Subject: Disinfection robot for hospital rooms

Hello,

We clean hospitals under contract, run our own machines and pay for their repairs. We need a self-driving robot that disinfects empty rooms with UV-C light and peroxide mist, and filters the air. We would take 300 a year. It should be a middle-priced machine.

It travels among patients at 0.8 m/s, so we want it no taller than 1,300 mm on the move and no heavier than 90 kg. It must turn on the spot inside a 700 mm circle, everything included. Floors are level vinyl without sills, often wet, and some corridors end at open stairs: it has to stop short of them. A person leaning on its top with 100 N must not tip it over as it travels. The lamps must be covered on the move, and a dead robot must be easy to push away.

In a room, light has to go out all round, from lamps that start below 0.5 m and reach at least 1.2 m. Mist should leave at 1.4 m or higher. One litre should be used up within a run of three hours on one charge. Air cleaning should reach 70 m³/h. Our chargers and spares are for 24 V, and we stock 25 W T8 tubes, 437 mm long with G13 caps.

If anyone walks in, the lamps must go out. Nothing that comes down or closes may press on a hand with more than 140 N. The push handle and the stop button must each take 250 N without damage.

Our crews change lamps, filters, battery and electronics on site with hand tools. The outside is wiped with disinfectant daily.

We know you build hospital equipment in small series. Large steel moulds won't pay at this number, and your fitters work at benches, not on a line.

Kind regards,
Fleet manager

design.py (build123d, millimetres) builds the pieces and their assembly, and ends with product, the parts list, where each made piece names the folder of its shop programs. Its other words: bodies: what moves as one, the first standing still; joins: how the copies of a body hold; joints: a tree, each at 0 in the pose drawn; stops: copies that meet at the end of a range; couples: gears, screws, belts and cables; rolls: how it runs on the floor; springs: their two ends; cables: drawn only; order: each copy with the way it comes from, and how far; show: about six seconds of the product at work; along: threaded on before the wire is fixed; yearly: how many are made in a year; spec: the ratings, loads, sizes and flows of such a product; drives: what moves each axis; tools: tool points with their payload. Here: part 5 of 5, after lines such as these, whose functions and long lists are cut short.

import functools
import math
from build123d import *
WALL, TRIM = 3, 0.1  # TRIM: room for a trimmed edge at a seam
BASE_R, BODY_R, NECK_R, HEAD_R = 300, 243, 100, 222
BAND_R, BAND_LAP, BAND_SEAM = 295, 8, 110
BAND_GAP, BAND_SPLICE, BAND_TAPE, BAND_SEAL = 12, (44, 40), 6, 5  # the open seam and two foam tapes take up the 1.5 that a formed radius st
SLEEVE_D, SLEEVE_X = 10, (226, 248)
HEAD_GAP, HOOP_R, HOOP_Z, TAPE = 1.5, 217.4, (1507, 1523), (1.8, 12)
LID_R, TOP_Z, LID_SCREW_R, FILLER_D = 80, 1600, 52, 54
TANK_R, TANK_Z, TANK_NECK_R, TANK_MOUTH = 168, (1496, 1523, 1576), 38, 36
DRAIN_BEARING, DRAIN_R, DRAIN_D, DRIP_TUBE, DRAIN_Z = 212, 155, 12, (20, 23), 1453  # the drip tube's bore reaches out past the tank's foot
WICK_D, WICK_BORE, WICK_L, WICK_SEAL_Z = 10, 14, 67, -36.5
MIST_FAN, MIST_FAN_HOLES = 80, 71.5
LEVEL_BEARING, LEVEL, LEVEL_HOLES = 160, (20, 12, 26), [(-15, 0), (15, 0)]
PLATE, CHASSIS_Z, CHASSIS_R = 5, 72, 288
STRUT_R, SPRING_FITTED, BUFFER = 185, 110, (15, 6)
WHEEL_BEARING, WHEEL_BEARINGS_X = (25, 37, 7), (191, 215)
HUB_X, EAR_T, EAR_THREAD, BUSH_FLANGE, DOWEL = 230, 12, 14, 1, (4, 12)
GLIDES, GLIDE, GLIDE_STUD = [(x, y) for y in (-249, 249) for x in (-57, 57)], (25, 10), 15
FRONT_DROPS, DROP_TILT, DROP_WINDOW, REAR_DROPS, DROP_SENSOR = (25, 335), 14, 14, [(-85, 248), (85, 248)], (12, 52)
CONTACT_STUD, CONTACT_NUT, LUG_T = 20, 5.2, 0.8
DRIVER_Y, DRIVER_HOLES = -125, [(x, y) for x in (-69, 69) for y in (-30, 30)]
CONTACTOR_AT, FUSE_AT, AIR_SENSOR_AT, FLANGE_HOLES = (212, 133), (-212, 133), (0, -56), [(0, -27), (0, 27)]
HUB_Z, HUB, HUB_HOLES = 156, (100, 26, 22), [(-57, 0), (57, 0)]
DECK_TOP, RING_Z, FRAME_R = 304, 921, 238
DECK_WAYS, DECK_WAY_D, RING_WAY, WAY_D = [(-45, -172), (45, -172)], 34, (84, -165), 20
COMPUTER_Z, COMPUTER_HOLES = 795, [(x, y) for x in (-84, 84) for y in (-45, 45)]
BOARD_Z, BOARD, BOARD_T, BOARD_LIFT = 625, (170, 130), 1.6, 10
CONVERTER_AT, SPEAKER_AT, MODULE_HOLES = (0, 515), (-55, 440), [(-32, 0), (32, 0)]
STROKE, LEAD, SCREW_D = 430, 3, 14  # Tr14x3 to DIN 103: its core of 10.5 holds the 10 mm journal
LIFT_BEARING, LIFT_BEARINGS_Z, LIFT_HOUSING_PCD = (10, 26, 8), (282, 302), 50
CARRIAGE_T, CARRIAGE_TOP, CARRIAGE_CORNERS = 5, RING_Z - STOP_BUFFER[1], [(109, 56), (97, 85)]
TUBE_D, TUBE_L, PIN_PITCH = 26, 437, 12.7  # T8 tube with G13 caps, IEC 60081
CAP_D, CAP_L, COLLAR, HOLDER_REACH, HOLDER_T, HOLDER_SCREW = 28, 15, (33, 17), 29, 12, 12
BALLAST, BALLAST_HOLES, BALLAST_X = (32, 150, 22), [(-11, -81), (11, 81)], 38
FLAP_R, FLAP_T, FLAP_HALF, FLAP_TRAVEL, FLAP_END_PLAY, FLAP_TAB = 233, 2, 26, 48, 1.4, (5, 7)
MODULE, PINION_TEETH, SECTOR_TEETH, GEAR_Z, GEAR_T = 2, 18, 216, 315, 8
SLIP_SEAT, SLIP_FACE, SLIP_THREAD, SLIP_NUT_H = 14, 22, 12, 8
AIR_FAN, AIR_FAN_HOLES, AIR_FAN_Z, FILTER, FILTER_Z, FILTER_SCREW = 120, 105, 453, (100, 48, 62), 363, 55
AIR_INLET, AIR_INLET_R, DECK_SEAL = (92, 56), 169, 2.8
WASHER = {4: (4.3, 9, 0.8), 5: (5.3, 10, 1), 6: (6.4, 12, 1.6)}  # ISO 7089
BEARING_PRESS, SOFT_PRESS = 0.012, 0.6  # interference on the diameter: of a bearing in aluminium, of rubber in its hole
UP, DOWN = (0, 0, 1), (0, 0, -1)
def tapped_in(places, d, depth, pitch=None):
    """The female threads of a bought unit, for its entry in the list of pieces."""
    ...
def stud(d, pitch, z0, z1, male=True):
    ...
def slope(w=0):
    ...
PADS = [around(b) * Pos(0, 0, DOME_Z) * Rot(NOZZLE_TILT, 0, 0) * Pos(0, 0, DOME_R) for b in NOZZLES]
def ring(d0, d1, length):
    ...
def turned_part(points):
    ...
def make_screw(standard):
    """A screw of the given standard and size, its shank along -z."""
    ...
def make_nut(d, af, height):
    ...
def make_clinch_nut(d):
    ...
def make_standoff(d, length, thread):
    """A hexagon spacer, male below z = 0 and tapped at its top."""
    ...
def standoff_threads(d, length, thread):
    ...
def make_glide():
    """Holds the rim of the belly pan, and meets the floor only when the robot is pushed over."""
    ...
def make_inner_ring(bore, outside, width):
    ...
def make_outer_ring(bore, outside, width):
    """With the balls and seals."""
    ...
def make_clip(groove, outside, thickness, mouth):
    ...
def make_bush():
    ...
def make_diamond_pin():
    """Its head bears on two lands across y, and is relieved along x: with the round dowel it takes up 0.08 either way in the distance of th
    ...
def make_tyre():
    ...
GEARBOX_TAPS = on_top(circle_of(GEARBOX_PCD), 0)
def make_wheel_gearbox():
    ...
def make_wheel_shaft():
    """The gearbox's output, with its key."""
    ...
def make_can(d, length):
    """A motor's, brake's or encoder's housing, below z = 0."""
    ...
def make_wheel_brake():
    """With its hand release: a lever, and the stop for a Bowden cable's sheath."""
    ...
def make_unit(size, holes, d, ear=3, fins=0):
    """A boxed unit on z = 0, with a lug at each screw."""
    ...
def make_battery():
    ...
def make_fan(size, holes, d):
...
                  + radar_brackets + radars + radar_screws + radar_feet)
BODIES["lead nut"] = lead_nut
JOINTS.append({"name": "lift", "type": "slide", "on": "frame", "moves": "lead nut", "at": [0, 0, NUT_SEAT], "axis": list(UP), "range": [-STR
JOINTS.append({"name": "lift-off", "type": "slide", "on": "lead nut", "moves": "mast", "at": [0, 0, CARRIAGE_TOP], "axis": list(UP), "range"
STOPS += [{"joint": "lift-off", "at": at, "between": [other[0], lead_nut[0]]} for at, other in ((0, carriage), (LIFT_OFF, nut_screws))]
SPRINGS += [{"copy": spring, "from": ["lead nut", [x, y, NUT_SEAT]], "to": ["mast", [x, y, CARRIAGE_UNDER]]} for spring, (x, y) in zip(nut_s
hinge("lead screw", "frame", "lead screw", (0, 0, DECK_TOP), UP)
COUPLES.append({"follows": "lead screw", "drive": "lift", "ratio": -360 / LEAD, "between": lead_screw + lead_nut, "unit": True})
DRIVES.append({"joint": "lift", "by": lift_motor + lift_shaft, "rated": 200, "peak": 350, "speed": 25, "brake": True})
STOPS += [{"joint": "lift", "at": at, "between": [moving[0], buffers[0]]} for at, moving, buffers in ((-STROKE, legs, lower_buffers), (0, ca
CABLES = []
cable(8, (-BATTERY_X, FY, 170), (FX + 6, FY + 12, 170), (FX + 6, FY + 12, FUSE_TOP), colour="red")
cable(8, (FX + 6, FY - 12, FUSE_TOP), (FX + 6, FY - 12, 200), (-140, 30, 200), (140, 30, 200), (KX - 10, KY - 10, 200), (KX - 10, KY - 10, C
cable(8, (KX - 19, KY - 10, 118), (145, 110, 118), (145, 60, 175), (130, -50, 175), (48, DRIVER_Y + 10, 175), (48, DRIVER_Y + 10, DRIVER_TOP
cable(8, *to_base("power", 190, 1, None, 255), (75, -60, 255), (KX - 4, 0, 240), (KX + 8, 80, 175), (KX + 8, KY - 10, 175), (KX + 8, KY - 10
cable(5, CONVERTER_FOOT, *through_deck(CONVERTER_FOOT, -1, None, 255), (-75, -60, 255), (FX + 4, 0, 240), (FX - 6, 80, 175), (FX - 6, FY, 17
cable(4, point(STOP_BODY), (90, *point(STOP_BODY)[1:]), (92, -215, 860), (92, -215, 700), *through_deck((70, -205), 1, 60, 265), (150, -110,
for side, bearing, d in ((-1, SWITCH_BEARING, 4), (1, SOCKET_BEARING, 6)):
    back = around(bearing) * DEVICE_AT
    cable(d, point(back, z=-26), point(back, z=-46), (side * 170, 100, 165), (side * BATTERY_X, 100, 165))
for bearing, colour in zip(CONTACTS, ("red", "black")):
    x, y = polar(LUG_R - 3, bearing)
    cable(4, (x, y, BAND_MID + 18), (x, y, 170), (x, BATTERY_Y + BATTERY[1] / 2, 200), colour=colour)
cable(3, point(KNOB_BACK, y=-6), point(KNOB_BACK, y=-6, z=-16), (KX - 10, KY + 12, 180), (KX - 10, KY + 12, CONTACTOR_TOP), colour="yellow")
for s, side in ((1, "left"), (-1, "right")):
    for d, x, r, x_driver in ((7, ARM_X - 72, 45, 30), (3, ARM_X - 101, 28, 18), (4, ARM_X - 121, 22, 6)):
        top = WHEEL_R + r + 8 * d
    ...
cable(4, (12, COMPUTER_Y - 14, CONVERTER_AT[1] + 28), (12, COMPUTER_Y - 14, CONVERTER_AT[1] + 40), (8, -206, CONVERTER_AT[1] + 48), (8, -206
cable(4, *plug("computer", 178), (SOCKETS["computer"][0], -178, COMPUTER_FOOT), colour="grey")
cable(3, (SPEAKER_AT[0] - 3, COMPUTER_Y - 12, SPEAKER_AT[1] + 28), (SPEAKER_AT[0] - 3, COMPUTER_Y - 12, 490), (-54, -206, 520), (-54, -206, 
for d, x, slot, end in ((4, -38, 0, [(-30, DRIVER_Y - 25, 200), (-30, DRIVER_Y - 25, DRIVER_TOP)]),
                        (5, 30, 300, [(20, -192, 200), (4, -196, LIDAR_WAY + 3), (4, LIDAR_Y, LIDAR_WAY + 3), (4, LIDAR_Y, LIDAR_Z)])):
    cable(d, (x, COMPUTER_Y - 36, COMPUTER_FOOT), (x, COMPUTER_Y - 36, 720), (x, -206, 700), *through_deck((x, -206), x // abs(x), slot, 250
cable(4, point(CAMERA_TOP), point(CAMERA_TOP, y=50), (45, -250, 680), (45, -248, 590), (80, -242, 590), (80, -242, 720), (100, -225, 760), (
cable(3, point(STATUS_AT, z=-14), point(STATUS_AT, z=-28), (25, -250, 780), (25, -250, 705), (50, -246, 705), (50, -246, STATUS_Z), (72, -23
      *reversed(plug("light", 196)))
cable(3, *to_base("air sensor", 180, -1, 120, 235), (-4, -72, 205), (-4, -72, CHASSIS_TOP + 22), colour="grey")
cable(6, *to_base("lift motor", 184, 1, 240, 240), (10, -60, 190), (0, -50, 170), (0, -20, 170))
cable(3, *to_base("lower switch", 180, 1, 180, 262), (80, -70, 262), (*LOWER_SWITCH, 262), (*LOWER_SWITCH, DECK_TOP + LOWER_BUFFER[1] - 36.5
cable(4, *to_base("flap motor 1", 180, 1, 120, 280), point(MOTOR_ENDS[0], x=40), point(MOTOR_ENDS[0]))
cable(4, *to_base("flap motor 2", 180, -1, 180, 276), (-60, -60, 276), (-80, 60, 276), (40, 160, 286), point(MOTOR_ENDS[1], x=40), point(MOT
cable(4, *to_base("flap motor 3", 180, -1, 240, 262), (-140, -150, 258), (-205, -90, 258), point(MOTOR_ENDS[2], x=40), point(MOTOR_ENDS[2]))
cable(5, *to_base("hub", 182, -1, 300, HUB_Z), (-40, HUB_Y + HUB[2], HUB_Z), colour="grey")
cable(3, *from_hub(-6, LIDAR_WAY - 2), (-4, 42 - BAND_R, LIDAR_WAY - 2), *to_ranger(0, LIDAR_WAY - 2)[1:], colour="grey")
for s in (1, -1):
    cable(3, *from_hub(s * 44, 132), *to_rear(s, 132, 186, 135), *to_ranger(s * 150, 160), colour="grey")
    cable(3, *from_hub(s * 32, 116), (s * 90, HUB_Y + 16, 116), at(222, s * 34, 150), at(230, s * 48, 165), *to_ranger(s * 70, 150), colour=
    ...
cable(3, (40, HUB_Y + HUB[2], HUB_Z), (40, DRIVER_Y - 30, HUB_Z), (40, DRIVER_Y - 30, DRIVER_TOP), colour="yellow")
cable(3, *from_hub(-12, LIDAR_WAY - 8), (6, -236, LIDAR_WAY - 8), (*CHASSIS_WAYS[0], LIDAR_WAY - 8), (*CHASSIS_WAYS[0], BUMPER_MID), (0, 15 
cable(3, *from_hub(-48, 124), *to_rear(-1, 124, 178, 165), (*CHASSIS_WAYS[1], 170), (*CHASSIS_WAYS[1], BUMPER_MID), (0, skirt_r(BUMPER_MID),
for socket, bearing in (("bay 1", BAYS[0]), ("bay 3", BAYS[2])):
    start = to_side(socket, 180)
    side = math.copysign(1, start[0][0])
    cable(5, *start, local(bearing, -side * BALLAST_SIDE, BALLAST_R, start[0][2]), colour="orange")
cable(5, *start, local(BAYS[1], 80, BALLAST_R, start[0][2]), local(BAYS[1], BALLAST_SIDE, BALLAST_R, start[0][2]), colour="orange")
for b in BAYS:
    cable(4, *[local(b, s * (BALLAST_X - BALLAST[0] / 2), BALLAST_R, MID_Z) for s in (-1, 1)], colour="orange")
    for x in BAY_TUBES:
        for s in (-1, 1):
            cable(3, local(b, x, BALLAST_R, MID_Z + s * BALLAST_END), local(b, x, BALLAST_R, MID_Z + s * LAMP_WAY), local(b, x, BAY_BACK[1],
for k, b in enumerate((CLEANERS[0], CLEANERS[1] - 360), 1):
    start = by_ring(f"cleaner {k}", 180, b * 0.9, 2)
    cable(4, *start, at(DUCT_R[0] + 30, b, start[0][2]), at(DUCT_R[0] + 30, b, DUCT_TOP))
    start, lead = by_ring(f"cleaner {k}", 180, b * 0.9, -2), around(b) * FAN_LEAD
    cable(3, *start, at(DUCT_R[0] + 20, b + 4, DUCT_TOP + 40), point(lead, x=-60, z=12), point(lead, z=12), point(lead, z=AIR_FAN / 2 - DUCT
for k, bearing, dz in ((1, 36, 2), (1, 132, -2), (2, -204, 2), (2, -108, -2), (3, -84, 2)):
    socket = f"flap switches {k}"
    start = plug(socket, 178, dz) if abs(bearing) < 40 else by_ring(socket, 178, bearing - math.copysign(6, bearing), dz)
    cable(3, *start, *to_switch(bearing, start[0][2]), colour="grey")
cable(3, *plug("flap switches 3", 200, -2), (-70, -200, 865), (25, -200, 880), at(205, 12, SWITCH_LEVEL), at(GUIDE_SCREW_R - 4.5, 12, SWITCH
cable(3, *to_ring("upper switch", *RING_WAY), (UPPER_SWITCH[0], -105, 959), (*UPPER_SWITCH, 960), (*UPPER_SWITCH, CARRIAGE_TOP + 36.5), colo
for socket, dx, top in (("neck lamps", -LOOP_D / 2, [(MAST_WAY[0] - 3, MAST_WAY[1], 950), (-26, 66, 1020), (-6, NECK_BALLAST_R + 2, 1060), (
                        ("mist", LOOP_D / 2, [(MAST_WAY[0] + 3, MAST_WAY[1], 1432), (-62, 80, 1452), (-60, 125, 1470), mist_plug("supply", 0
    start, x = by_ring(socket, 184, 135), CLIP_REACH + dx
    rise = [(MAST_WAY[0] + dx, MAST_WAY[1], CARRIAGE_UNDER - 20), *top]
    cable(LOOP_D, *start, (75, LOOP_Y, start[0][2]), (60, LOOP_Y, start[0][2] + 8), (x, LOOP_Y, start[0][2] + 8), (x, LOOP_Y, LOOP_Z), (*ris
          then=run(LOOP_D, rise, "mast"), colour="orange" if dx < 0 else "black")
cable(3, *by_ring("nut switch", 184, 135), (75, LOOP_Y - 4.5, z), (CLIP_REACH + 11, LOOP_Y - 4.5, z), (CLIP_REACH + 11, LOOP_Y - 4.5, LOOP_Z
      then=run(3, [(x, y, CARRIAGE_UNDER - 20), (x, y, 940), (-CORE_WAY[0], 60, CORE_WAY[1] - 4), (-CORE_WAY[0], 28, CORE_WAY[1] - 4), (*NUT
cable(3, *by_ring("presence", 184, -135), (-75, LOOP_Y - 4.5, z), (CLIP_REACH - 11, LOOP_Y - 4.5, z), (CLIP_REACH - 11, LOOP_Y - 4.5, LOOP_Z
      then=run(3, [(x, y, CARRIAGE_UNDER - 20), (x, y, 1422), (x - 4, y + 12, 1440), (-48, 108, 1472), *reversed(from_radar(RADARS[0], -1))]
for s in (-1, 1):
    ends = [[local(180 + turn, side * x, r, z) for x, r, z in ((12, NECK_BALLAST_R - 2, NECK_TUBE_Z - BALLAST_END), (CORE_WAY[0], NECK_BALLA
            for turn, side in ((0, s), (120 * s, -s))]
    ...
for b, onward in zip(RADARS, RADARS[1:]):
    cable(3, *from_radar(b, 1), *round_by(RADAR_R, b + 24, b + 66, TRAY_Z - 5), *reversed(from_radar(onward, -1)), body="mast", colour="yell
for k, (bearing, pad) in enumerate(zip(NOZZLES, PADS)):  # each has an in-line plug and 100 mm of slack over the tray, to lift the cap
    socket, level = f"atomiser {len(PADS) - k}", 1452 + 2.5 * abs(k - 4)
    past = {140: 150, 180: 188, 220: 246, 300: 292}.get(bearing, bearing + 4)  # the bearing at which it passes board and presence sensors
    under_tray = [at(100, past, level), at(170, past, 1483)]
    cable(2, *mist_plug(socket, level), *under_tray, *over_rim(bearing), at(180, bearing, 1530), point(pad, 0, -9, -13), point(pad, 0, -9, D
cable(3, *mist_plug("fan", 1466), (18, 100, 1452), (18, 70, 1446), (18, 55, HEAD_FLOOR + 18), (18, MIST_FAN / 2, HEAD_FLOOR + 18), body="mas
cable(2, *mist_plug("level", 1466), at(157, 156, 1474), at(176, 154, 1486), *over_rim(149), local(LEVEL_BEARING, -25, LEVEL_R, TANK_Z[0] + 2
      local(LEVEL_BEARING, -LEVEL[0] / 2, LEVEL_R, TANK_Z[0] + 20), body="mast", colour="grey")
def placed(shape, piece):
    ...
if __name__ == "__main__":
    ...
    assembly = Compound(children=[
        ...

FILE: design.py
        *placed(make_nut(12, 18, 14.4), "Caster nut"),  # Caster nut
        *placed(make_bush(), "Pivot bush"),  # Pivot bush
        *placed(make_clip(8, 16, 1, 7), "Pivot clip"),  # Pivot clip
        *placed(turned_part([(0, 0), (DOWEL[0] / 2, 0), (DOWEL[0] / 2, DOWEL[1]), (0, DOWEL[1])]), "Dowel"),  # Dowel
        *placed(make_diamond_pin(), "Diamond pin"),  # Diamond pin
        *placed(ring(8 - SOFT_PRESS, *BUFFER), "Arm buffer"),  # Arm buffer
        *placed(make_wheel_gearbox(), "Wheel gearbox"),  # Wheel gearbox
        *placed(make_wheel_shaft(), "Wheel gearbox shaft"),  # Wheel gearbox shaft
        *placed(make_can(90, 34), "Wheel motor"),  # Wheel motor
        *placed(make_wheel_brake(), "Wheel brake"),  # Wheel brake
        *placed(make_can(44, 16), "Wheel encoder"),  # Wheel encoder
        *placed(make_outer_ring(*WHEEL_BEARING), "Wheel bearing outer ring"),  # Wheel bearing outer ring
        *placed(make_inner_ring(*WHEEL_BEARING), "Wheel bearing inner ring"),  # Wheel bearing inner ring
        *placed(make_clip(23.9, 28.6, 1.2, 4), "Axle circlip"),  # Axle circlip
        *placed(make_tyre(), "Tyre"),  # Tyre
        *placed(make_battery(), "Battery"),  # Battery
        *placed(make_unit((122, 90, 34), DRIVER_HOLES, 4), "Wheel driver"),  # Wheel driver
        *placed(make_unit((38, 38, 58), FLANGE_HOLES, 4), "Contactor"),  # Contactor
        *placed(make_unit((26, 40, 28), FLANGE_HOLES, 4), "Main fuse"),  # Main fuse
        *placed(make_barrel_sensor(*DROP_SENSOR), "Drop sensor"),  # Drop sensor
        *placed(make_lidar(), "Lidar"),  # Lidar
        *placed(make_lidar_window(), "Lidar window"),  # Lidar window
        *placed(make_ranger(), "Ranger"),  # Ranger
        *placed(make_bumper(), "Bumper"),  # Bumper
        *placed(make_clinch_nut(3), "Clinch nut M3"),  # Clinch nut M3
        *placed(make_clinch_nut(4), "Clinch nut M4"),  # Clinch nut M4
        *placed(make_nut(12, 18, 6), "Drop sensor nut"),  # Drop sensor nut
        *placed(make_nut(8, 13, 4), "Lift switch nut"),  # Lift switch nut
        *placed(make_nut(6, 10, 7), "Contact nut"),  # Contact nut
        *placed(make_nut(6, 10, CONTACT_NUT), "Contact back nut"),  # Contact back nut
        *placed(make_cable_lug(), "Cable lug"),  # Cable lug
        *placed(ring(*WASHER[4]), "Washer M4"),  # Washer M4
        *placed(ring(*WASHER[5]), "Washer M5"),  # Washer M5
        *placed(ring(*WASHER[6]), "Washer M6"),  # Washer M6
        *placed(turned_part([(2, 0), (2.5, 0), (2.5, -8), (2, -8)]), "Insert M4"),  # Insert M4
        *placed(ring(6.4, SLEEVE_D, SLEEVE_X[1] - SLEEVE_X[0]), "Handle sleeve"),  # Handle sleeve
        *placed(make_standoff(4, FLOOR_POST, 5), "Floor standoff"),  # Floor standoff
        *placed(make_standoff(4, PAN_POST, 5), "Pan standoff"),  # Pan standoff
        *placed(make_standoff(8, PAN_POST, 5), "Glide post"),  # Glide post
        *placed(make_glide(), "Glide"),  # Glide
        *placed(make_standoff(4, TRAY_POST, 5), "Tray standoff"),  # Tray standoff
        *placed(make_standoff(3, COVER_POST, 5), "Cover standoff"),  # Cover standoff
        *placed(make_standoff(3, BOARD_LIFT, 3), "Board standoff"),  # Board standoff
        *placed(make_lead_screw(), "Lead screw"),  # Lead screw
        *placed(make_lead_nut(), "Lead nut"),  # Lead nut
        *placed(make_shoulder_screw(), "Shoulder screw"),  # Shoulder screw
        *placed(make_outer_ring(*LIFT_BEARING), "Lift bearing outer ring"),  # Lift bearing outer ring
        *placed(make_inner_ring(*LIFT_BEARING), "Lift bearing inner ring"),  # Lift bearing inner ring
        *placed(make_nut(10, 16, 5), "Lock nut"),  # Lock nut
        *placed(make_coupling(), "Coupling"),  # Coupling
        *placed(make_lift_motor(), "Lift motor"),  # Lift motor
        *placed(make_lift_shaft(), "Lift motor shaft"),  # Lift motor shaft
        *placed(make_stud_buffer(), "Stud buffer"),  # Stud buffer
        *placed(make_buffer(), "Lift buffer"),  # Lift buffer
        *placed(make_barrel_sensor(8, 35), "Lift switch"),  # Lift switch
        *placed(make_rail(), "Rail"),  # Rail
        *placed(make_rail_block(), "Rail block"),  # Rail block
        *placed(make_flap_motor(), "Flap motor"),  # Flap motor
        *placed(make_flap_shaft(), "Flap motor shaft"),  # Flap motor shaft
        *placed(make_slip_hub(), "Slip hub"),  # Slip hub
        *placed(make_slip_nut(), "Slip hub nut"),  # Slip hub nut
        *placed(make_flap_edge(), "Flap edge"),  # Flap edge
        *placed(make_flap_switch(), "Flap switch"),  # Flap switch
        *placed(make_tube(), "UV tube"),  # UV tube
        *placed(make_tube_cap(), "Tube cap"),  # Tube cap
        *placed(ring(TUBE_D, *COLLAR), "Bay tube collar"),  # Bay tube collar
        *placed(ring(TUBE_D, *COLLAR), "Neck tube collar"),  # Neck tube collar
        *placed(make_lamp_holder(), "Bay lamp holder"),  # Bay lamp holder
        *placed(make_lamp_holder(), "Neck lamp holder"),  # Neck lamp holder
        *placed(make_unit(BALLAST, BALLAST_HOLES, 3), "Ballast"),  # Ballast
        *placed(make_fan(AIR_FAN, AIR_FAN_HOLES, 3.8), "Air fan"),  # Air fan
        *placed(make_fan(MIST_FAN, MIST_FAN_HOLES, 4.5), "Mist fan"),  # Mist fan
        *placed(make_plasma_cell(), "Plasma cell"),  # Plasma cell
        *placed(make_filter(), "Filter"),  # Filter
        *placed(make_unit((152, 120, 46), COMPUTER_HOLES, 4, fins=14), "Computer"),  # Computer
        *placed(make_unit((56, 56, 28), MODULE_HOLES, 3, fins=6), "Converter"),  # Converter
        *placed(make_unit((56, 56, 24), MODULE_HOLES, 3), "Speaker"),  # Speaker
        *placed(make_unit((54, 40, 22), MODULE_HOLES, 3), "Air sensor"),  # Air sensor
        *placed(make_camera(), "Depth camera"),  # Depth camera
        *placed(make_status_light(), "Status light"),  # Status light
        *placed(make_panel_device(30, 3, 26), "Main switch"),  # Main switch
        *placed(make_panel_device(30, 3, 26), "Charging socket"),  # Charging socket
        *placed(make_release_knob(), "Release knob"),  # Release knob
        *placed(make_panel_device(52, 4, 15), "Stop button body"),  # Stop button body
        *placed(make_stop_head(), "Stop button"),  # Stop button
        *placed(ring(22, 27, 5), "Panel nut"),  # Panel nut
        *placed(make_unit(LEVEL, LEVEL_HOLES, 3), "Level sensor"),  # Level sensor
        *placed(make_unit(HUB, HUB_HOLES, 3), "Sensor hub"),  # Sensor hub
        *placed(make_presence_sensor(), "Presence sensor"),  # Presence sensor
        *placed(ring(2 * FRAME_R, 2 * (FRAME_R + DECK_SEAL), PLATE), "Deck seal"),  # Deck seal
        *placed(ring(2 * BAND_R, 2 * (BASE_R - WALL), BAND_TAPE), "Band tape"),  # Band tape
        *placed(ring(2 * BAND_R, 2 * (BASE_R - WALL), BAND_SEAL), "Band seal"),  # Band seal
        *placed(ring(2 * HOOP_R, 2 * (HOOP_R + TAPE[0]), TAPE[1]), "Seam tape"),  # Seam tape

        *placed(make_grommet(DECK_WAY_D, PLATE), "Deck grommet"),  # Deck grommet
        *placed(make_grommet(WAY_D, PLATE), "Grommet"),  # Grommet
        *placed(make_loop_clip(), "Loop clip"),  # Loop clip
        *placed(make_can(WICK_D, WICK_L), "Wick"),  # Wick
        *placed(make_wick_seal(), "Wick seal"),  # Wick seal
        *placed(ring(3, 20 + SOFT_PRESS, 3), "Atomiser"),  # Atomiser
        *placed(make_bung(), "Bung"),  # Bung
        *placed(ring(5, DRAIN_D, TANK_Z[0] - DRAIN_Z), "Drain coupling"),  # Drain coupling
        *placed(make_drip_tube(), "Drip tube"),  # Drip tube
        *placed(make_vent_plug(), "Vent plug"),  # Vent plug
        *placed(turned_part([(0, 0), (4, 0), (4, 3), (0, 3)]), "Lid magnet"),  # Lid magnet
        *placed(make_screw("ISO7380 M3x10"), "Button screw M3x10"),  # Button screw M3x10
        *placed(make_screw("ISO7380 M3x6"), "Button screw M3x6"),  # Button screw M3x6
        *placed(make_screw("ISO7380 M3x8"), "Button screw M3x8"),  # Button screw M3x8
        *placed(make_screw("ISO7380 M4x20"), "Button screw M4x20"),  # Button screw M4x20
        *placed(make_screw("ISO7380 M4x6"), "Button screw M4x6"),  # Button screw M4x6
        *placed(make_screw("ISO7380 M4x8"), "Button screw M4x8"),  # Button screw M4x8
        *placed(make_screw("ISO7380 M8x20"), "Button screw M8x20"),  # Button screw M8x20
        *placed(make_screw("ISO4762 M3x10"), "Cap screw M3x10"),  # Cap screw M3x10
        *placed(make_screw("ISO4762 M3x12"), "Cap screw M3x12"),  # Cap screw M3x12
        *placed(make_screw("ISO4762 M3x16"), "Cap screw M3x16"),  # Cap screw M3x16
        *placed(make_screw("ISO4762 M4x10"), "Cap screw M4x10"),  # Cap screw M4x10
        *placed(make_screw("ISO4762 M4x30"), "Cap screw M4x30"),  # Cap screw M4x30
        *placed(make_screw("ISO4762 M4x8"), "Cap screw M4x8"),  # Cap screw M4x8
        *placed(make_screw("ISO4762 M5x10"), "Cap screw M5x10"),  # Cap screw M5x10
        *placed(make_screw("ISO4762 M5x12"), "Cap screw M5x12"),  # Cap screw M5x12
        *placed(make_screw("ISO4762 M5x16"), "Cap screw M5x16"),  # Cap screw M5x16
        *placed(make_screw("ISO4762 M5x25"), "Cap screw M5x25"),  # Cap screw M5x25
        *placed(make_screw("ISO4762 M5x35"), "Cap screw M5x35"),  # Cap screw M5x35
        *placed(make_screw("ISO4762 M5x8"), "Cap screw M5x8"),  # Cap screw M5x8
        *placed(make_screw("ISO4762 M6x16"), "Cap screw M6x16"),  # Cap screw M6x16
        *placed(make_screw("ISO10642 M3x6"), "Countersunk screw M3x6"),  # Countersunk screw M3x6
        *placed(make_screw("ISO10642 M3x8"), "Countersunk screw M3x8"),  # Countersunk screw M3x8
        *placed(make_screw("ISO10642 M4x10"), "Countersunk screw M4x10"),  # Countersunk screw M4x10
        *placed(make_screw("ISO10642 M5x16"), "Countersunk screw M5x16"),  # Countersunk screw M5x16
        *placed(make_screw("ISO10642 M6x60"), "Countersunk screw M6x60"),  # Countersunk screw M6x60
        *placed(make_screw("ISO4026 M4x6"), "Set screw M4x6"),  # Set screw M4x6
        *placed(make_screw("ISO4026 M4x8"), "Set screw M4x8"),  # Set screw M4x8
        *placed(make_screw("TAPPING 2.9x9.5"), "Tapping screw 2.9x9.5"),  # Tapping screw 2.9x9.5
        *placed(make_screw("TAPPING 4.8x13"), "Tapping screw 4.8x13"),  # Tapping screw 4.8x13
        *placed(make_screw("TAPPING 4.8x19"), "Tapping screw 4.8x19"),  # Tapping screw 4.8x19
    ])


def made(folder, material, finish, **more):
    return {"folder": folder, "material": material, "finish": finish, **more}


def bought(name, finish=None, grams=None, **more):
    return {"bought": name, **({"finish": finish, "grams": grams} if finish else {}), **more}


WHITE, GREY, BLACK, METAL = "#f0f0ee plastic", "#c6c6c6 plastic", "#141414 plastic", "aluminium"
STEEL, TURNING_STEEL, STAINLESS, ACETAL = "mild steel S235", "free-cutting steel 11SMnPb30", "stainless steel 303", "acetal (POM)"
BAR, SHEET_ALLOY, PROFILE = "aluminium 6061-T6", "aluminium 5052-H32", "aluminium 6063-T6"
CASTER = "twin-wheel swivel castor 50 mm, stem M12, 40 kg"
WHEEL_DRIVE = "brushless geared motor 24 V 100 W, planetary gearbox 20:1, spring brake with hand release, encoder 1024 lines"
LIFT_DRIVE = "geared DC motor 24 V 40 W, planetary gearbox 6:1, 500 rpm, 0.45 N m, encoder"
FLAP_DRIVE = "worm geared motor 24 V 6 W, 100:1, 24 rpm, 1 N m"
SLIP_CLUTCH = "friction slip hub 22 mm, bore 6, with disc springs and a self-locking adjusting nut, set to 0.35 N m"
LEAD_SCREW = "lead screw Tr14x3, stainless, ends machined, with bronze flange nut"
LIFT_BEARINGS = "angular-contact ball bearing 7000, 10 x 26 x 8"
GUIDEWAY = "linear guide MGN15, rail 615 with two ball blocks"
LIDAR = "2D lidar 12 V 4 W, 270 degrees, Ethernet"
SENSING = "inductive end switch, 24 V, three-wire NPN, 4 mm on any metal"
TUBE = "UV-C lamp tube T8 25 W, 253.7 nm, G13, with guard collars"
STOP_BUTTON = "emergency stop switch 22 mm, two break contacts, short body"
FLAPS = [f"flap {k}" for k in (1, 2, 3)]

product = {
    "name": "UV and mist disinfection robot",
    "yearly": 300,
    "pieces": {
        "Front shell": made("front_shell", "ASA", WHITE),
        "Rear shell": made("rear_shell", "ASA", WHITE),
        "Shoulder cover": made("shoulder_cover", "ASA", GREY),
        "Central panel": made("central_panel", "ASA", WHITE),
        "Camera plate": made("camera_plate", SHEET_ALLOY, METAL),
        "Filter hatch": made("filter_hatch", "ASA", WHITE),
        "Hatch frame": made("hatch_frame", "stainless steel 304", "stainless steel"),
        "Skirt": made("skirt", "ASA", WHITE),
        "Band": made("band", "ASA", BLACK),
        "Belly pan": made("belly_pan", "ABS", BLACK),
        "Skirt lug": made("skirt_lug", "ASA", WHITE),
        "Shell foot": made("shell_foot", "ASA", WHITE),
        "Shell stand": made("shell_stand", "ASA", WHITE),
        "Shell block": made("shell_block", "ASA", WHITE),
        "Handle bow": made("handle_bow", BAR, "#e6e6e4 paint"),
        "Handle block": made("handle_block", BAR, "#e6e6e4 paint"),
        "Handle anchor": made("handle_anchor", BAR, METAL),
        "Neck cover": made("neck_cover", "ASA", WHITE),
        "Head bowl": made("head_bowl", "ASA", WHITE),
        "Seam hoop": made("seam_hoop", "ASA", WHITE),
        "Head cap": made("head_cap", "ASA", WHITE),
        "Nozzle": made("nozzle", "ASA", "#e4e4e4 plastic"),
        "Lid": made("lid", "ASA", "#5a5a5a plastic"),
        "Chassis": made("chassis", STEEL, "black paint"),
        "Toe clip": made("toe_clip", STEEL, "zinc steel"),
        "Pillar": made("pillar", BAR, METAL),
        "Swing arm": made("swing_arm", BAR, METAL),
        "Pivot bracket": made("pivot_bracket", BAR, METAL),
        "Pivot pin": made("pivot_pin", STAINLESS, "stainless steel"),
        "Spring bolt": made("spring_bolt", TURNING_STEEL, "zinc steel"),
        "Suspension spring": made("suspension_spring", "spring steel", "blackened steel"),
        "Wheel housing": made("wheel_housing", BAR, METAL),
        "Axle": made("axle", "steel C45", "blackened steel"),
        "Wheel hub": made("wheel_hub", BAR, METAL),
        "Lidar bracket": made("lidar_bracket", SHEET_ALLOY, METAL),
        "Slot floor": made("slot_floor", "ASA", WHITE),
        "Slot baffle": made("slot_baffle", "ASA", BLACK),
        "Charging contact": made("charging_contact", "brass C360", "nickel", threads=[stud(6, 1, -2, -CONTACT_STUD)]),
        "Deck": made("deck", STEEL, "black paint"),
        "Top ring": made("top_ring", SHEET_ALLOY, METAL),
        "Stop bracket": made("stop_bracket", SHEET_ALLOY, METAL),
        "Post": made("post", PROFILE, METAL),
        "Lift housing": made("lift_housing", BAR, METAL),
        "Lift bracket": made("lift_bracket", STEEL, "zinc steel"),
        "Carriage": made("carriage", "structural steel S355", "zinc steel"),
        "Mast core": made("mast_core", PROFILE, METAL),
        "Board panel": made("board_panel", SHEET_ALLOY, METAL),
        "Control board": made("control_board", "FR4", "green"),
        "Mist board": made("mist_board", "FR4", "green"),
        "Bay reflector": made("bay_reflector", SHEET_ALLOY, METAL),
        "Bay hood": made("bay_hood", SHEET_ALLOY, METAL),
        "Neck reflector": made("neck_reflector", SHEET_ALLOY, METAL),
        "Flap": made("flap", SHEET_ALLOY, "#f0f0ee paint"),
        "Flap guide": made("flap_guide", ACETAL, BLACK),
        "Sector": made("sector", ACETAL, WHITE),
        "Pinion": made("pinion", TURNING_STEEL, "zinc steel"),
        "Air duct": made("air_duct", SHEET_ALLOY, METAL),
        "Head plate": made("head_plate", SHEET_ALLOY, METAL),
        "Tank tray": made("tank_tray", SHEET_ALLOY, METAL),
        "Tank": made("tank", "HDPE", WHITE),
        "Tank spider": made("tank_spider", "stainless steel 304", "stainless steel"),
        "Wiper": made("wiper", "felt", "grey felt"),
        "Seam strip": made("seam_strip", "ASA", WHITE),
        "Base strip": made("base_strip", "ASA", WHITE),
        "Neck lip": made("neck_lip", "rubber EPDM", GREY),
        "Cover wall": made("cover_wall", "ASA", GREY),
        "Drop bracket": made("drop_bracket", STEEL, "zinc steel"),
        "Rail post": made("rail_post", PROFILE, METAL),
        "Carriage leg": made("carriage_leg", BAR, METAL),
        "Nut spring": made("nut_spring", "spring steel", "blackened steel"),
        "Spout collar": made("spout_collar", "rubber EPDM", GREY),
        "Camera bezel": made("camera_bezel", "resin", "#f0f0ee paint"),
        "Upper panel": made("upper_panel", "ASA", WHITE),
        "Door frame": made("door_frame", SHEET_ALLOY, METAL),
        "Band splice": made("band_splice", "ASA", BLACK),
        "Spring foot": made("spring_foot", STEEL, "zinc steel"),
        "Device bracket": made("device_bracket", STEEL, "zinc steel"),
        "Radar bracket": made("radar_bracket", SHEET_ALLOY, METAL),
        "Caster stem": bought(CASTER, "zinc steel", 70, threads=[stud(12, 1.75, 22, 1)]),
        "Caster fork": bought(CASTER, BLACK, 90),
        "Caster wheel": bought(CASTER, "black rubber", 100),
        "Caster nut": bought("ISO7040 M12"),
        "Pivot bush": bought("flanged polymer plain bush 10 x 12 x 9", "#c8b060 plastic", 1, material=ACETAL),
        "Pivot clip": bought("DIN6799 8", flexible=True),
        "Dowel": bought("ISO2338 4x12"),
        "Diamond pin": bought("diamond locating pin, hardened and ground: shank 4 r6, collar 5 x 1, head 3.98 with lands 1 wide, 12 long", "steel", 1, material="tool steel O1"),
        "Arm buffer": bought("rubber buffer ring 8 x 15 x 6", "black rubber", 1, material="rubber"),
        "Wheel gearbox": bought(WHEEL_DRIVE, METAL, 850, threads=tapped_in(GEARBOX_TAPS, 5, 11)),
        "Wheel gearbox shaft": bought(WHEEL_DRIVE, "steel", 130),
        "Wheel motor": bought(WHEEL_DRIVE, "blackened steel", 650),
        "Wheel brake": bought(WHEEL_DRIVE, "zinc steel", 340),
        "Wheel encoder": bought(WHEEL_DRIVE, BLACK, 40),
        "Wheel bearing outer ring": bought("BEARING 6805"),
        "Wheel bearing inner ring": bought("BEARING 6805"),
        "Axle circlip": bought("circlip DIN 471 25 x 1.2", "blackened steel", 2, material="spring steel", flexible=True),
        "Tyre": bought("polyurethane tyre 170 x 45, bore 150", "black rubber", 265, material="TPU"),
        "Battery": bought("lithium-ion battery pack 24 V 60 Ah in a steel case, with protection board, thermistor and fused charge port", "#26303c paint", 12700),
        "Wheel driver": bought("dual brushless servo driver 24 V 2 x 15 A with brake outputs and a stop input, CAN", "black paint", 420),
        "Contactor": bought("DC contactor, two poles, 50 A, coil 24 V 2 W", BLACK, 190),
        "Main fuse": bought("fuse block 58 V: MIDI fuse 30 A, two blade fuses 5 A, return bar", BLACK, 60),
        "Drop sensor": bought("time-of-flight drop sensor M12, 24 V, 30 to 1000 mm", "nickel", 25, threads=[stud(12, 1, 2, 52)]),
        "Lidar": bought(LIDAR, "#9a9a9a paint", 120, threads=tapped_in(LIDAR_TAPS, 4, 8)),
        "Lidar window": bought(LIDAR, BLACK, 30),
        "Ranger": bought("ultrasonic ranger 12 V in a 19 mm push-in rubber sleeve", BLACK, 12, material="rubber EPDM"),  # only its sleeve is rubber
        "Bumper": bought("pressure-sensitive safety edge 20 x 8, self-adhesive", "black rubber", 90, material="rubber EPDM"),
        "Clinch nut M3": bought("CLINCH M3"),
        "Clinch nut M4": bought("CLINCH M4"),
        "Drop sensor nut": bought("ISO4035 M12x1"),
        "Lift switch nut": bought("ISO4035 M8x1"),
        "Contact nut": bought("ISO7040 M6"),
        "Contact back nut": bought("ISO4032 M6"),
        "Cable lug": bought("crimp ring terminal M6 for 4 mm2, tinned copper", "nickel", 2),
        "Washer M4": bought("ISO7089 M4"),
        "Washer M5": bought("ISO7089 M5"),
        "Washer M6": bought("ISO7089 M6"),
        "Insert M4": bought("INSERT M4x8"),
        "Handle sleeve": bought("plain spacer 10 x 6.4 x 22, stainless", "stainless steel", 8),
        "Floor standoff": bought("hexagon standoff M4 x 125, male and female", METAL, 14, threads=standoff_threads(4, FLOOR_POST, 5)),
        "Pan standoff": bought("hexagon standoff M4 x 50, male and female", METAL, 6, threads=standoff_threads(4, PAN_POST, 5)),
        "Glide post": bought("hexagon standoff M8 x 50, male and female, steel", "zinc steel", 53, threads=standoff_threads(8, PAN_POST, 5)),
        "Glide": bought("polyamide glide 25 x 10 with a steel stud M8 x 15", BLACK, 13, threads=[stud(8, 1.25, 0, -GLIDE_STUD)]),
        "Tray standoff": bought("hexagon standoff M4 x 80, male and female, stainless", "stainless steel", 26, threads=standoff_threads(4, TRAY_POST, 5)),
        "Cover standoff": bought("hexagon standoff M3 x 47, male and female", METAL, 4, threads=standoff_threads(3, COVER_POST, 5)),
        "Board standoff": bought("hexagon standoff M3 x 10, male and female", "nickel", 2, threads=standoff_threads(3, BOARD_LIFT, 3)),
        "Lead screw": bought(LEAD_SCREW, "stainless steel", 640, material="stainless steel 304", threads=[stud(10, 1, *SCREW_THREAD)]),
        "Lead nut": bought(LEAD_SCREW, "brass", 250),
        "Shoulder screw": bought("shoulder screw 5 x 50, thread M4 x 5", "blackened steel", 10, threads=[stud(4, 0.7, -SHOULDER_L, -SHOULDER_L - CARRIAGE_T)]),
        "Lift bearing outer ring": bought(LIFT_BEARINGS, "steel", 13),
        "Lift bearing inner ring": bought(LIFT_BEARINGS, "steel", 6),
        "Lock nut": bought("self-locking shaft nut M10 x 1", "zinc steel", 6, threads=[stud(10, 1, 0, 5, male=False)]),
        "Coupling": bought("jaw coupling 25 x 30, bores 8 and 8, for set screws", METAL, 35, threads=tapped_in(COUPLING_TAPS, 4, 8.5)),
        "Lift motor": bought(LIFT_DRIVE, "blackened steel", 620, threads=tapped_in(LIFT_MOTOR_TAPS, 4, 8)),
        "Lift motor shaft": bought(LIFT_DRIVE, "steel", 25),
        "Stud buffer": bought("rubber buffer 15 x 28 with a steel stud M5 x 8", "black rubber", 9, threads=[stud(5, 0.8, 0, -8)]),
        "Lift buffer": bought("FOOT 12x8"),
        "Lift switch": bought(f"{SENSING}, M8", "nickel", 12, threads=[stud(8, 1, 1, 35)]),
        "Rail": bought(GUIDEWAY, "steel", 650),
        "Rail block": bought(GUIDEWAY, "steel", 60, threads=tapped_in(BLOCK_TAPS, 3, 4)),
        "Flap motor": bought(FLAP_DRIVE, "zinc steel", 170, threads=tapped_in(WORM_TAPS, 3, 7)),
        "Flap motor shaft": bought(FLAP_DRIVE, "steel", 14),
        "Slip hub": bought(SLIP_CLUTCH, "zinc steel", 28, threads=[stud(SLIP_THREAD, 1, GEAR_T - 0.5, GEAR_T + SLIP_NUT_H), *tapped_in([SET_SCREW * Pos(0, 0, 0.5)], 4, 6)]),
        "Slip hub nut": bought(SLIP_CLUTCH, "zinc steel", 10, threads=[stud(SLIP_THREAD, 1, 0, SLIP_NUT_H, male=False)]),
        "Flap edge": bought("silicone edge trim 10 x 5 for 2 mm sheet, 574 long", WHITE, 22, material="silicone"),
        "Flap switch": bought(f"{SENSING}, flat", "#e08a20 plastic", 6),
        "UV tube": bought(TUBE, "#f014ec plastic", 55, material="glass"),
        "Tube cap": bought(TUBE, METAL, 6),
        "Bay tube collar": bought(TUBE, BLACK, 6),
        "Neck tube collar": bought(TUBE, WHITE, 6),
        "Bay lamp holder": bought("G13 lamp holder, PBT, black", BLACK, 16),
        "Neck lamp holder": bought("G13 lamp holder, PBT, white", WHITE, 16),
        "Ballast": bought("electronic ballast 24 V DC 28 W for one 25 W UV tube", METAL, 120),
        "Air fan": bought("fan 120 x 25, 24 V 10 W, 200 Pa", BLACK, 160),
        "Mist fan": bought("fan 80 x 25, coated, 24 V 3 W", BLACK, 85),

        "Plasma cell": bought("plasma air cleaner cassette 24 V 10 W with enclosed high-voltage supply", "#404448 plastic", 920, threads=tapped_in(CELL_TAPS, 4, 8) + tapped_in(FILTER_TAPS, 3, 6)),
        "Filter": bought("deep-pleated fine dust and carbon filter cartridge 100 x 48 x 62, 150 Pa at 40 m3/h, with foam edges", "#d8d8d0 plastic", 95),
        "Computer": bought("fanless industrial computer 12 V 25 W with Wi-Fi, CAN, RS-232 and inertial unit", "#30343a paint", 1000),
        "Converter": bought("DC converter 24 V to 12 V 60 W", METAL, 170),
        "Speaker": bought("boxed speaker 8 ohm 3 W", BLACK, 70),
        "Air sensor": bought("air sensor 5 V: peroxide, dust, humidity, temperature", "#3060a0 plastic", 55),
        "Depth camera": bought("depth camera, USB 5 V 2 W", BLACK, 75),
        "Status light": bought("oval LED warning light 24 V 1 W", "#c4dcec plastic", 14, material="PC"),
        "Main switch": bought("latching main switch 22 mm, 24 V, wakes the battery", GREY, 30, threads=[stud(22, 1, 0, -12)]),
        "Charging socket": bought("charging socket 22 mm with cap, 29 V 10 A", GREY, 30, threads=[stud(22, 1, 0, -12)]),
        "Release knob": bought("flush pull knob 22 mm with folding ring and twist lock, for two Bowden cables, with a break contact", BLACK, 110, threads=[stud(22, 1, 0, -12)]),
        "Stop button body": bought(STOP_BUTTON, "#801418 plastic", 25, threads=[stud(22, 1, 0, -12)]),
        "Stop button": bought(STOP_BUTTON, "#dc1418 plastic", 12),
        "Panel nut": bought("ring nut M22 x 1", BLACK, 3, threads=[stud(22, 1, 0, 5, male=False)]),
        "Level sensor": bought("capacitive level strip 5 V, analogue from empty to the full litre", BLACK, 10),
        "Sensor hub": bought("sensor controller 24 V for 8 rangers and 6 switches, RS-485, with a stop output", BLACK, 70),
        "Presence sensor": bought("24 GHz radar presence sensor 24 V, 120 degrees, 6 m, its contact closed while nobody is there", BLACK, 20, threads=tapped_in(RADAR_TAPS, 3, 6)),
        "Deck seal": bought("self-adhesive foam sealing tape 5 x 3, 1500 long", "black rubber", 4, material="foam"),
        "Band tape": bought("acrylic foam tape 6 x 2, adhesive on both faces, 1860 long", "black rubber", 16, material="foam"),
        "Band seal": bought("self-adhesive foam sealing tape 5 x 3, 1860 long", "black rubber", 5, material="foam"),
        "Seam tape": bought("foam tape 12 x 2, adhesive on the back and on the lower half of its face, 1370 long", GREY, 6, material="foam"),
        "Deck grommet": bought("rubber grommet 34 x 5", "black rubber", 4, material="rubber"),
        "Grommet": bought("rubber grommet 20 x 5", "black rubber", 2, material="rubber"),
        "Loop clip": bought("twin cable clip 2 x 6", BLACK, 2, material="PA6"),
        "Wick": bought("wick cartridge 10 x 67: a polyester rod on a spring in a slotted sleeve", WHITE, 3, material="PP"),  # it stands on the tank's floor, and its spring holds the rod against the disc
        "Wick seal": bought("silicone sealing sleeve 10 x 14 x 49", "#d8d8d0 plastic", 4, material="silicone"),
        "Atomiser": bought("ultrasonic mesh atomiser 20 mm, 108 kHz 2 W, in a silicone rim", "stainless steel", 2, material="silicone"),  # only its rim is silicone
        "Bung": bought("vented bung 36 mm", "#3060a0 plastic", 18, material="silicone"),
        "Drain coupling": bought("self-closing hose coupling 12 mm, HDPE, for spin welding", WHITE, 5, material="HDPE"),
        "Drip tube": bought("flanged sleeve 20 x 23 x 36", WHITE, 5, material="ABS"),
        "Vent plug": bought("push-in rubber vent plug 8 mm with a mesh", BLACK, 0.5, material="rubber EPDM"),
        "Lid magnet": bought("MAGNET 8x3"),
        **{piece: bought(standard) for piece, standard in STANDARDS.items()},
    },
    "bodies": BODIES,
    "joins": JOINS,
    "joints": JOINTS,
    "stops": STOPS,
    "couples": COUPLES,
    "springs": SPRINGS,
    "drives": DRIVES,
    "tools": [{"on": "Tank-1", "at": [0, 0, TANK_Z[1]], "payload_kg": 1}],
    "rolls": {"along": [0, -1, 0], "wheels": ROLLING},
    "cables": CABLES,
    "order": ORDER,
    "show": [
        {"move": {"lift": -STROKE, **{flap: -FLAP_TRAVEL for flap in FLAPS}}, "seconds": 1.5},
        {"move": {"roll": 500}, "seconds": 1.5},
        {"move": {flap: 0 for flap in FLAPS}, "seconds": 1},
        {"move": {"lift": 0}, "seconds": 1.5},
        {"light": True, "seconds": 1.5},
    ],
    "spec": {
        "size": [2 * BASE_R, None, TOP_Z],
        "grams": 71200,
        "volts": 24,
        "watts": 350,
        "run_hours": 3,
        "loads": [{"on": "Handle bow-1", "newtons": 250, "way": [0, 1, 0]}, {"on": "Stop button-1", "newtons": 250, "way": way(slope().location, DOWN)}],
        "hot": {f"{piece}-{k + 1}": celsius for piece, celsius in (("Atomiser", 45), ("Wick", 25)) for k in range(len(PADS))},  # the mist is cold
    },
}
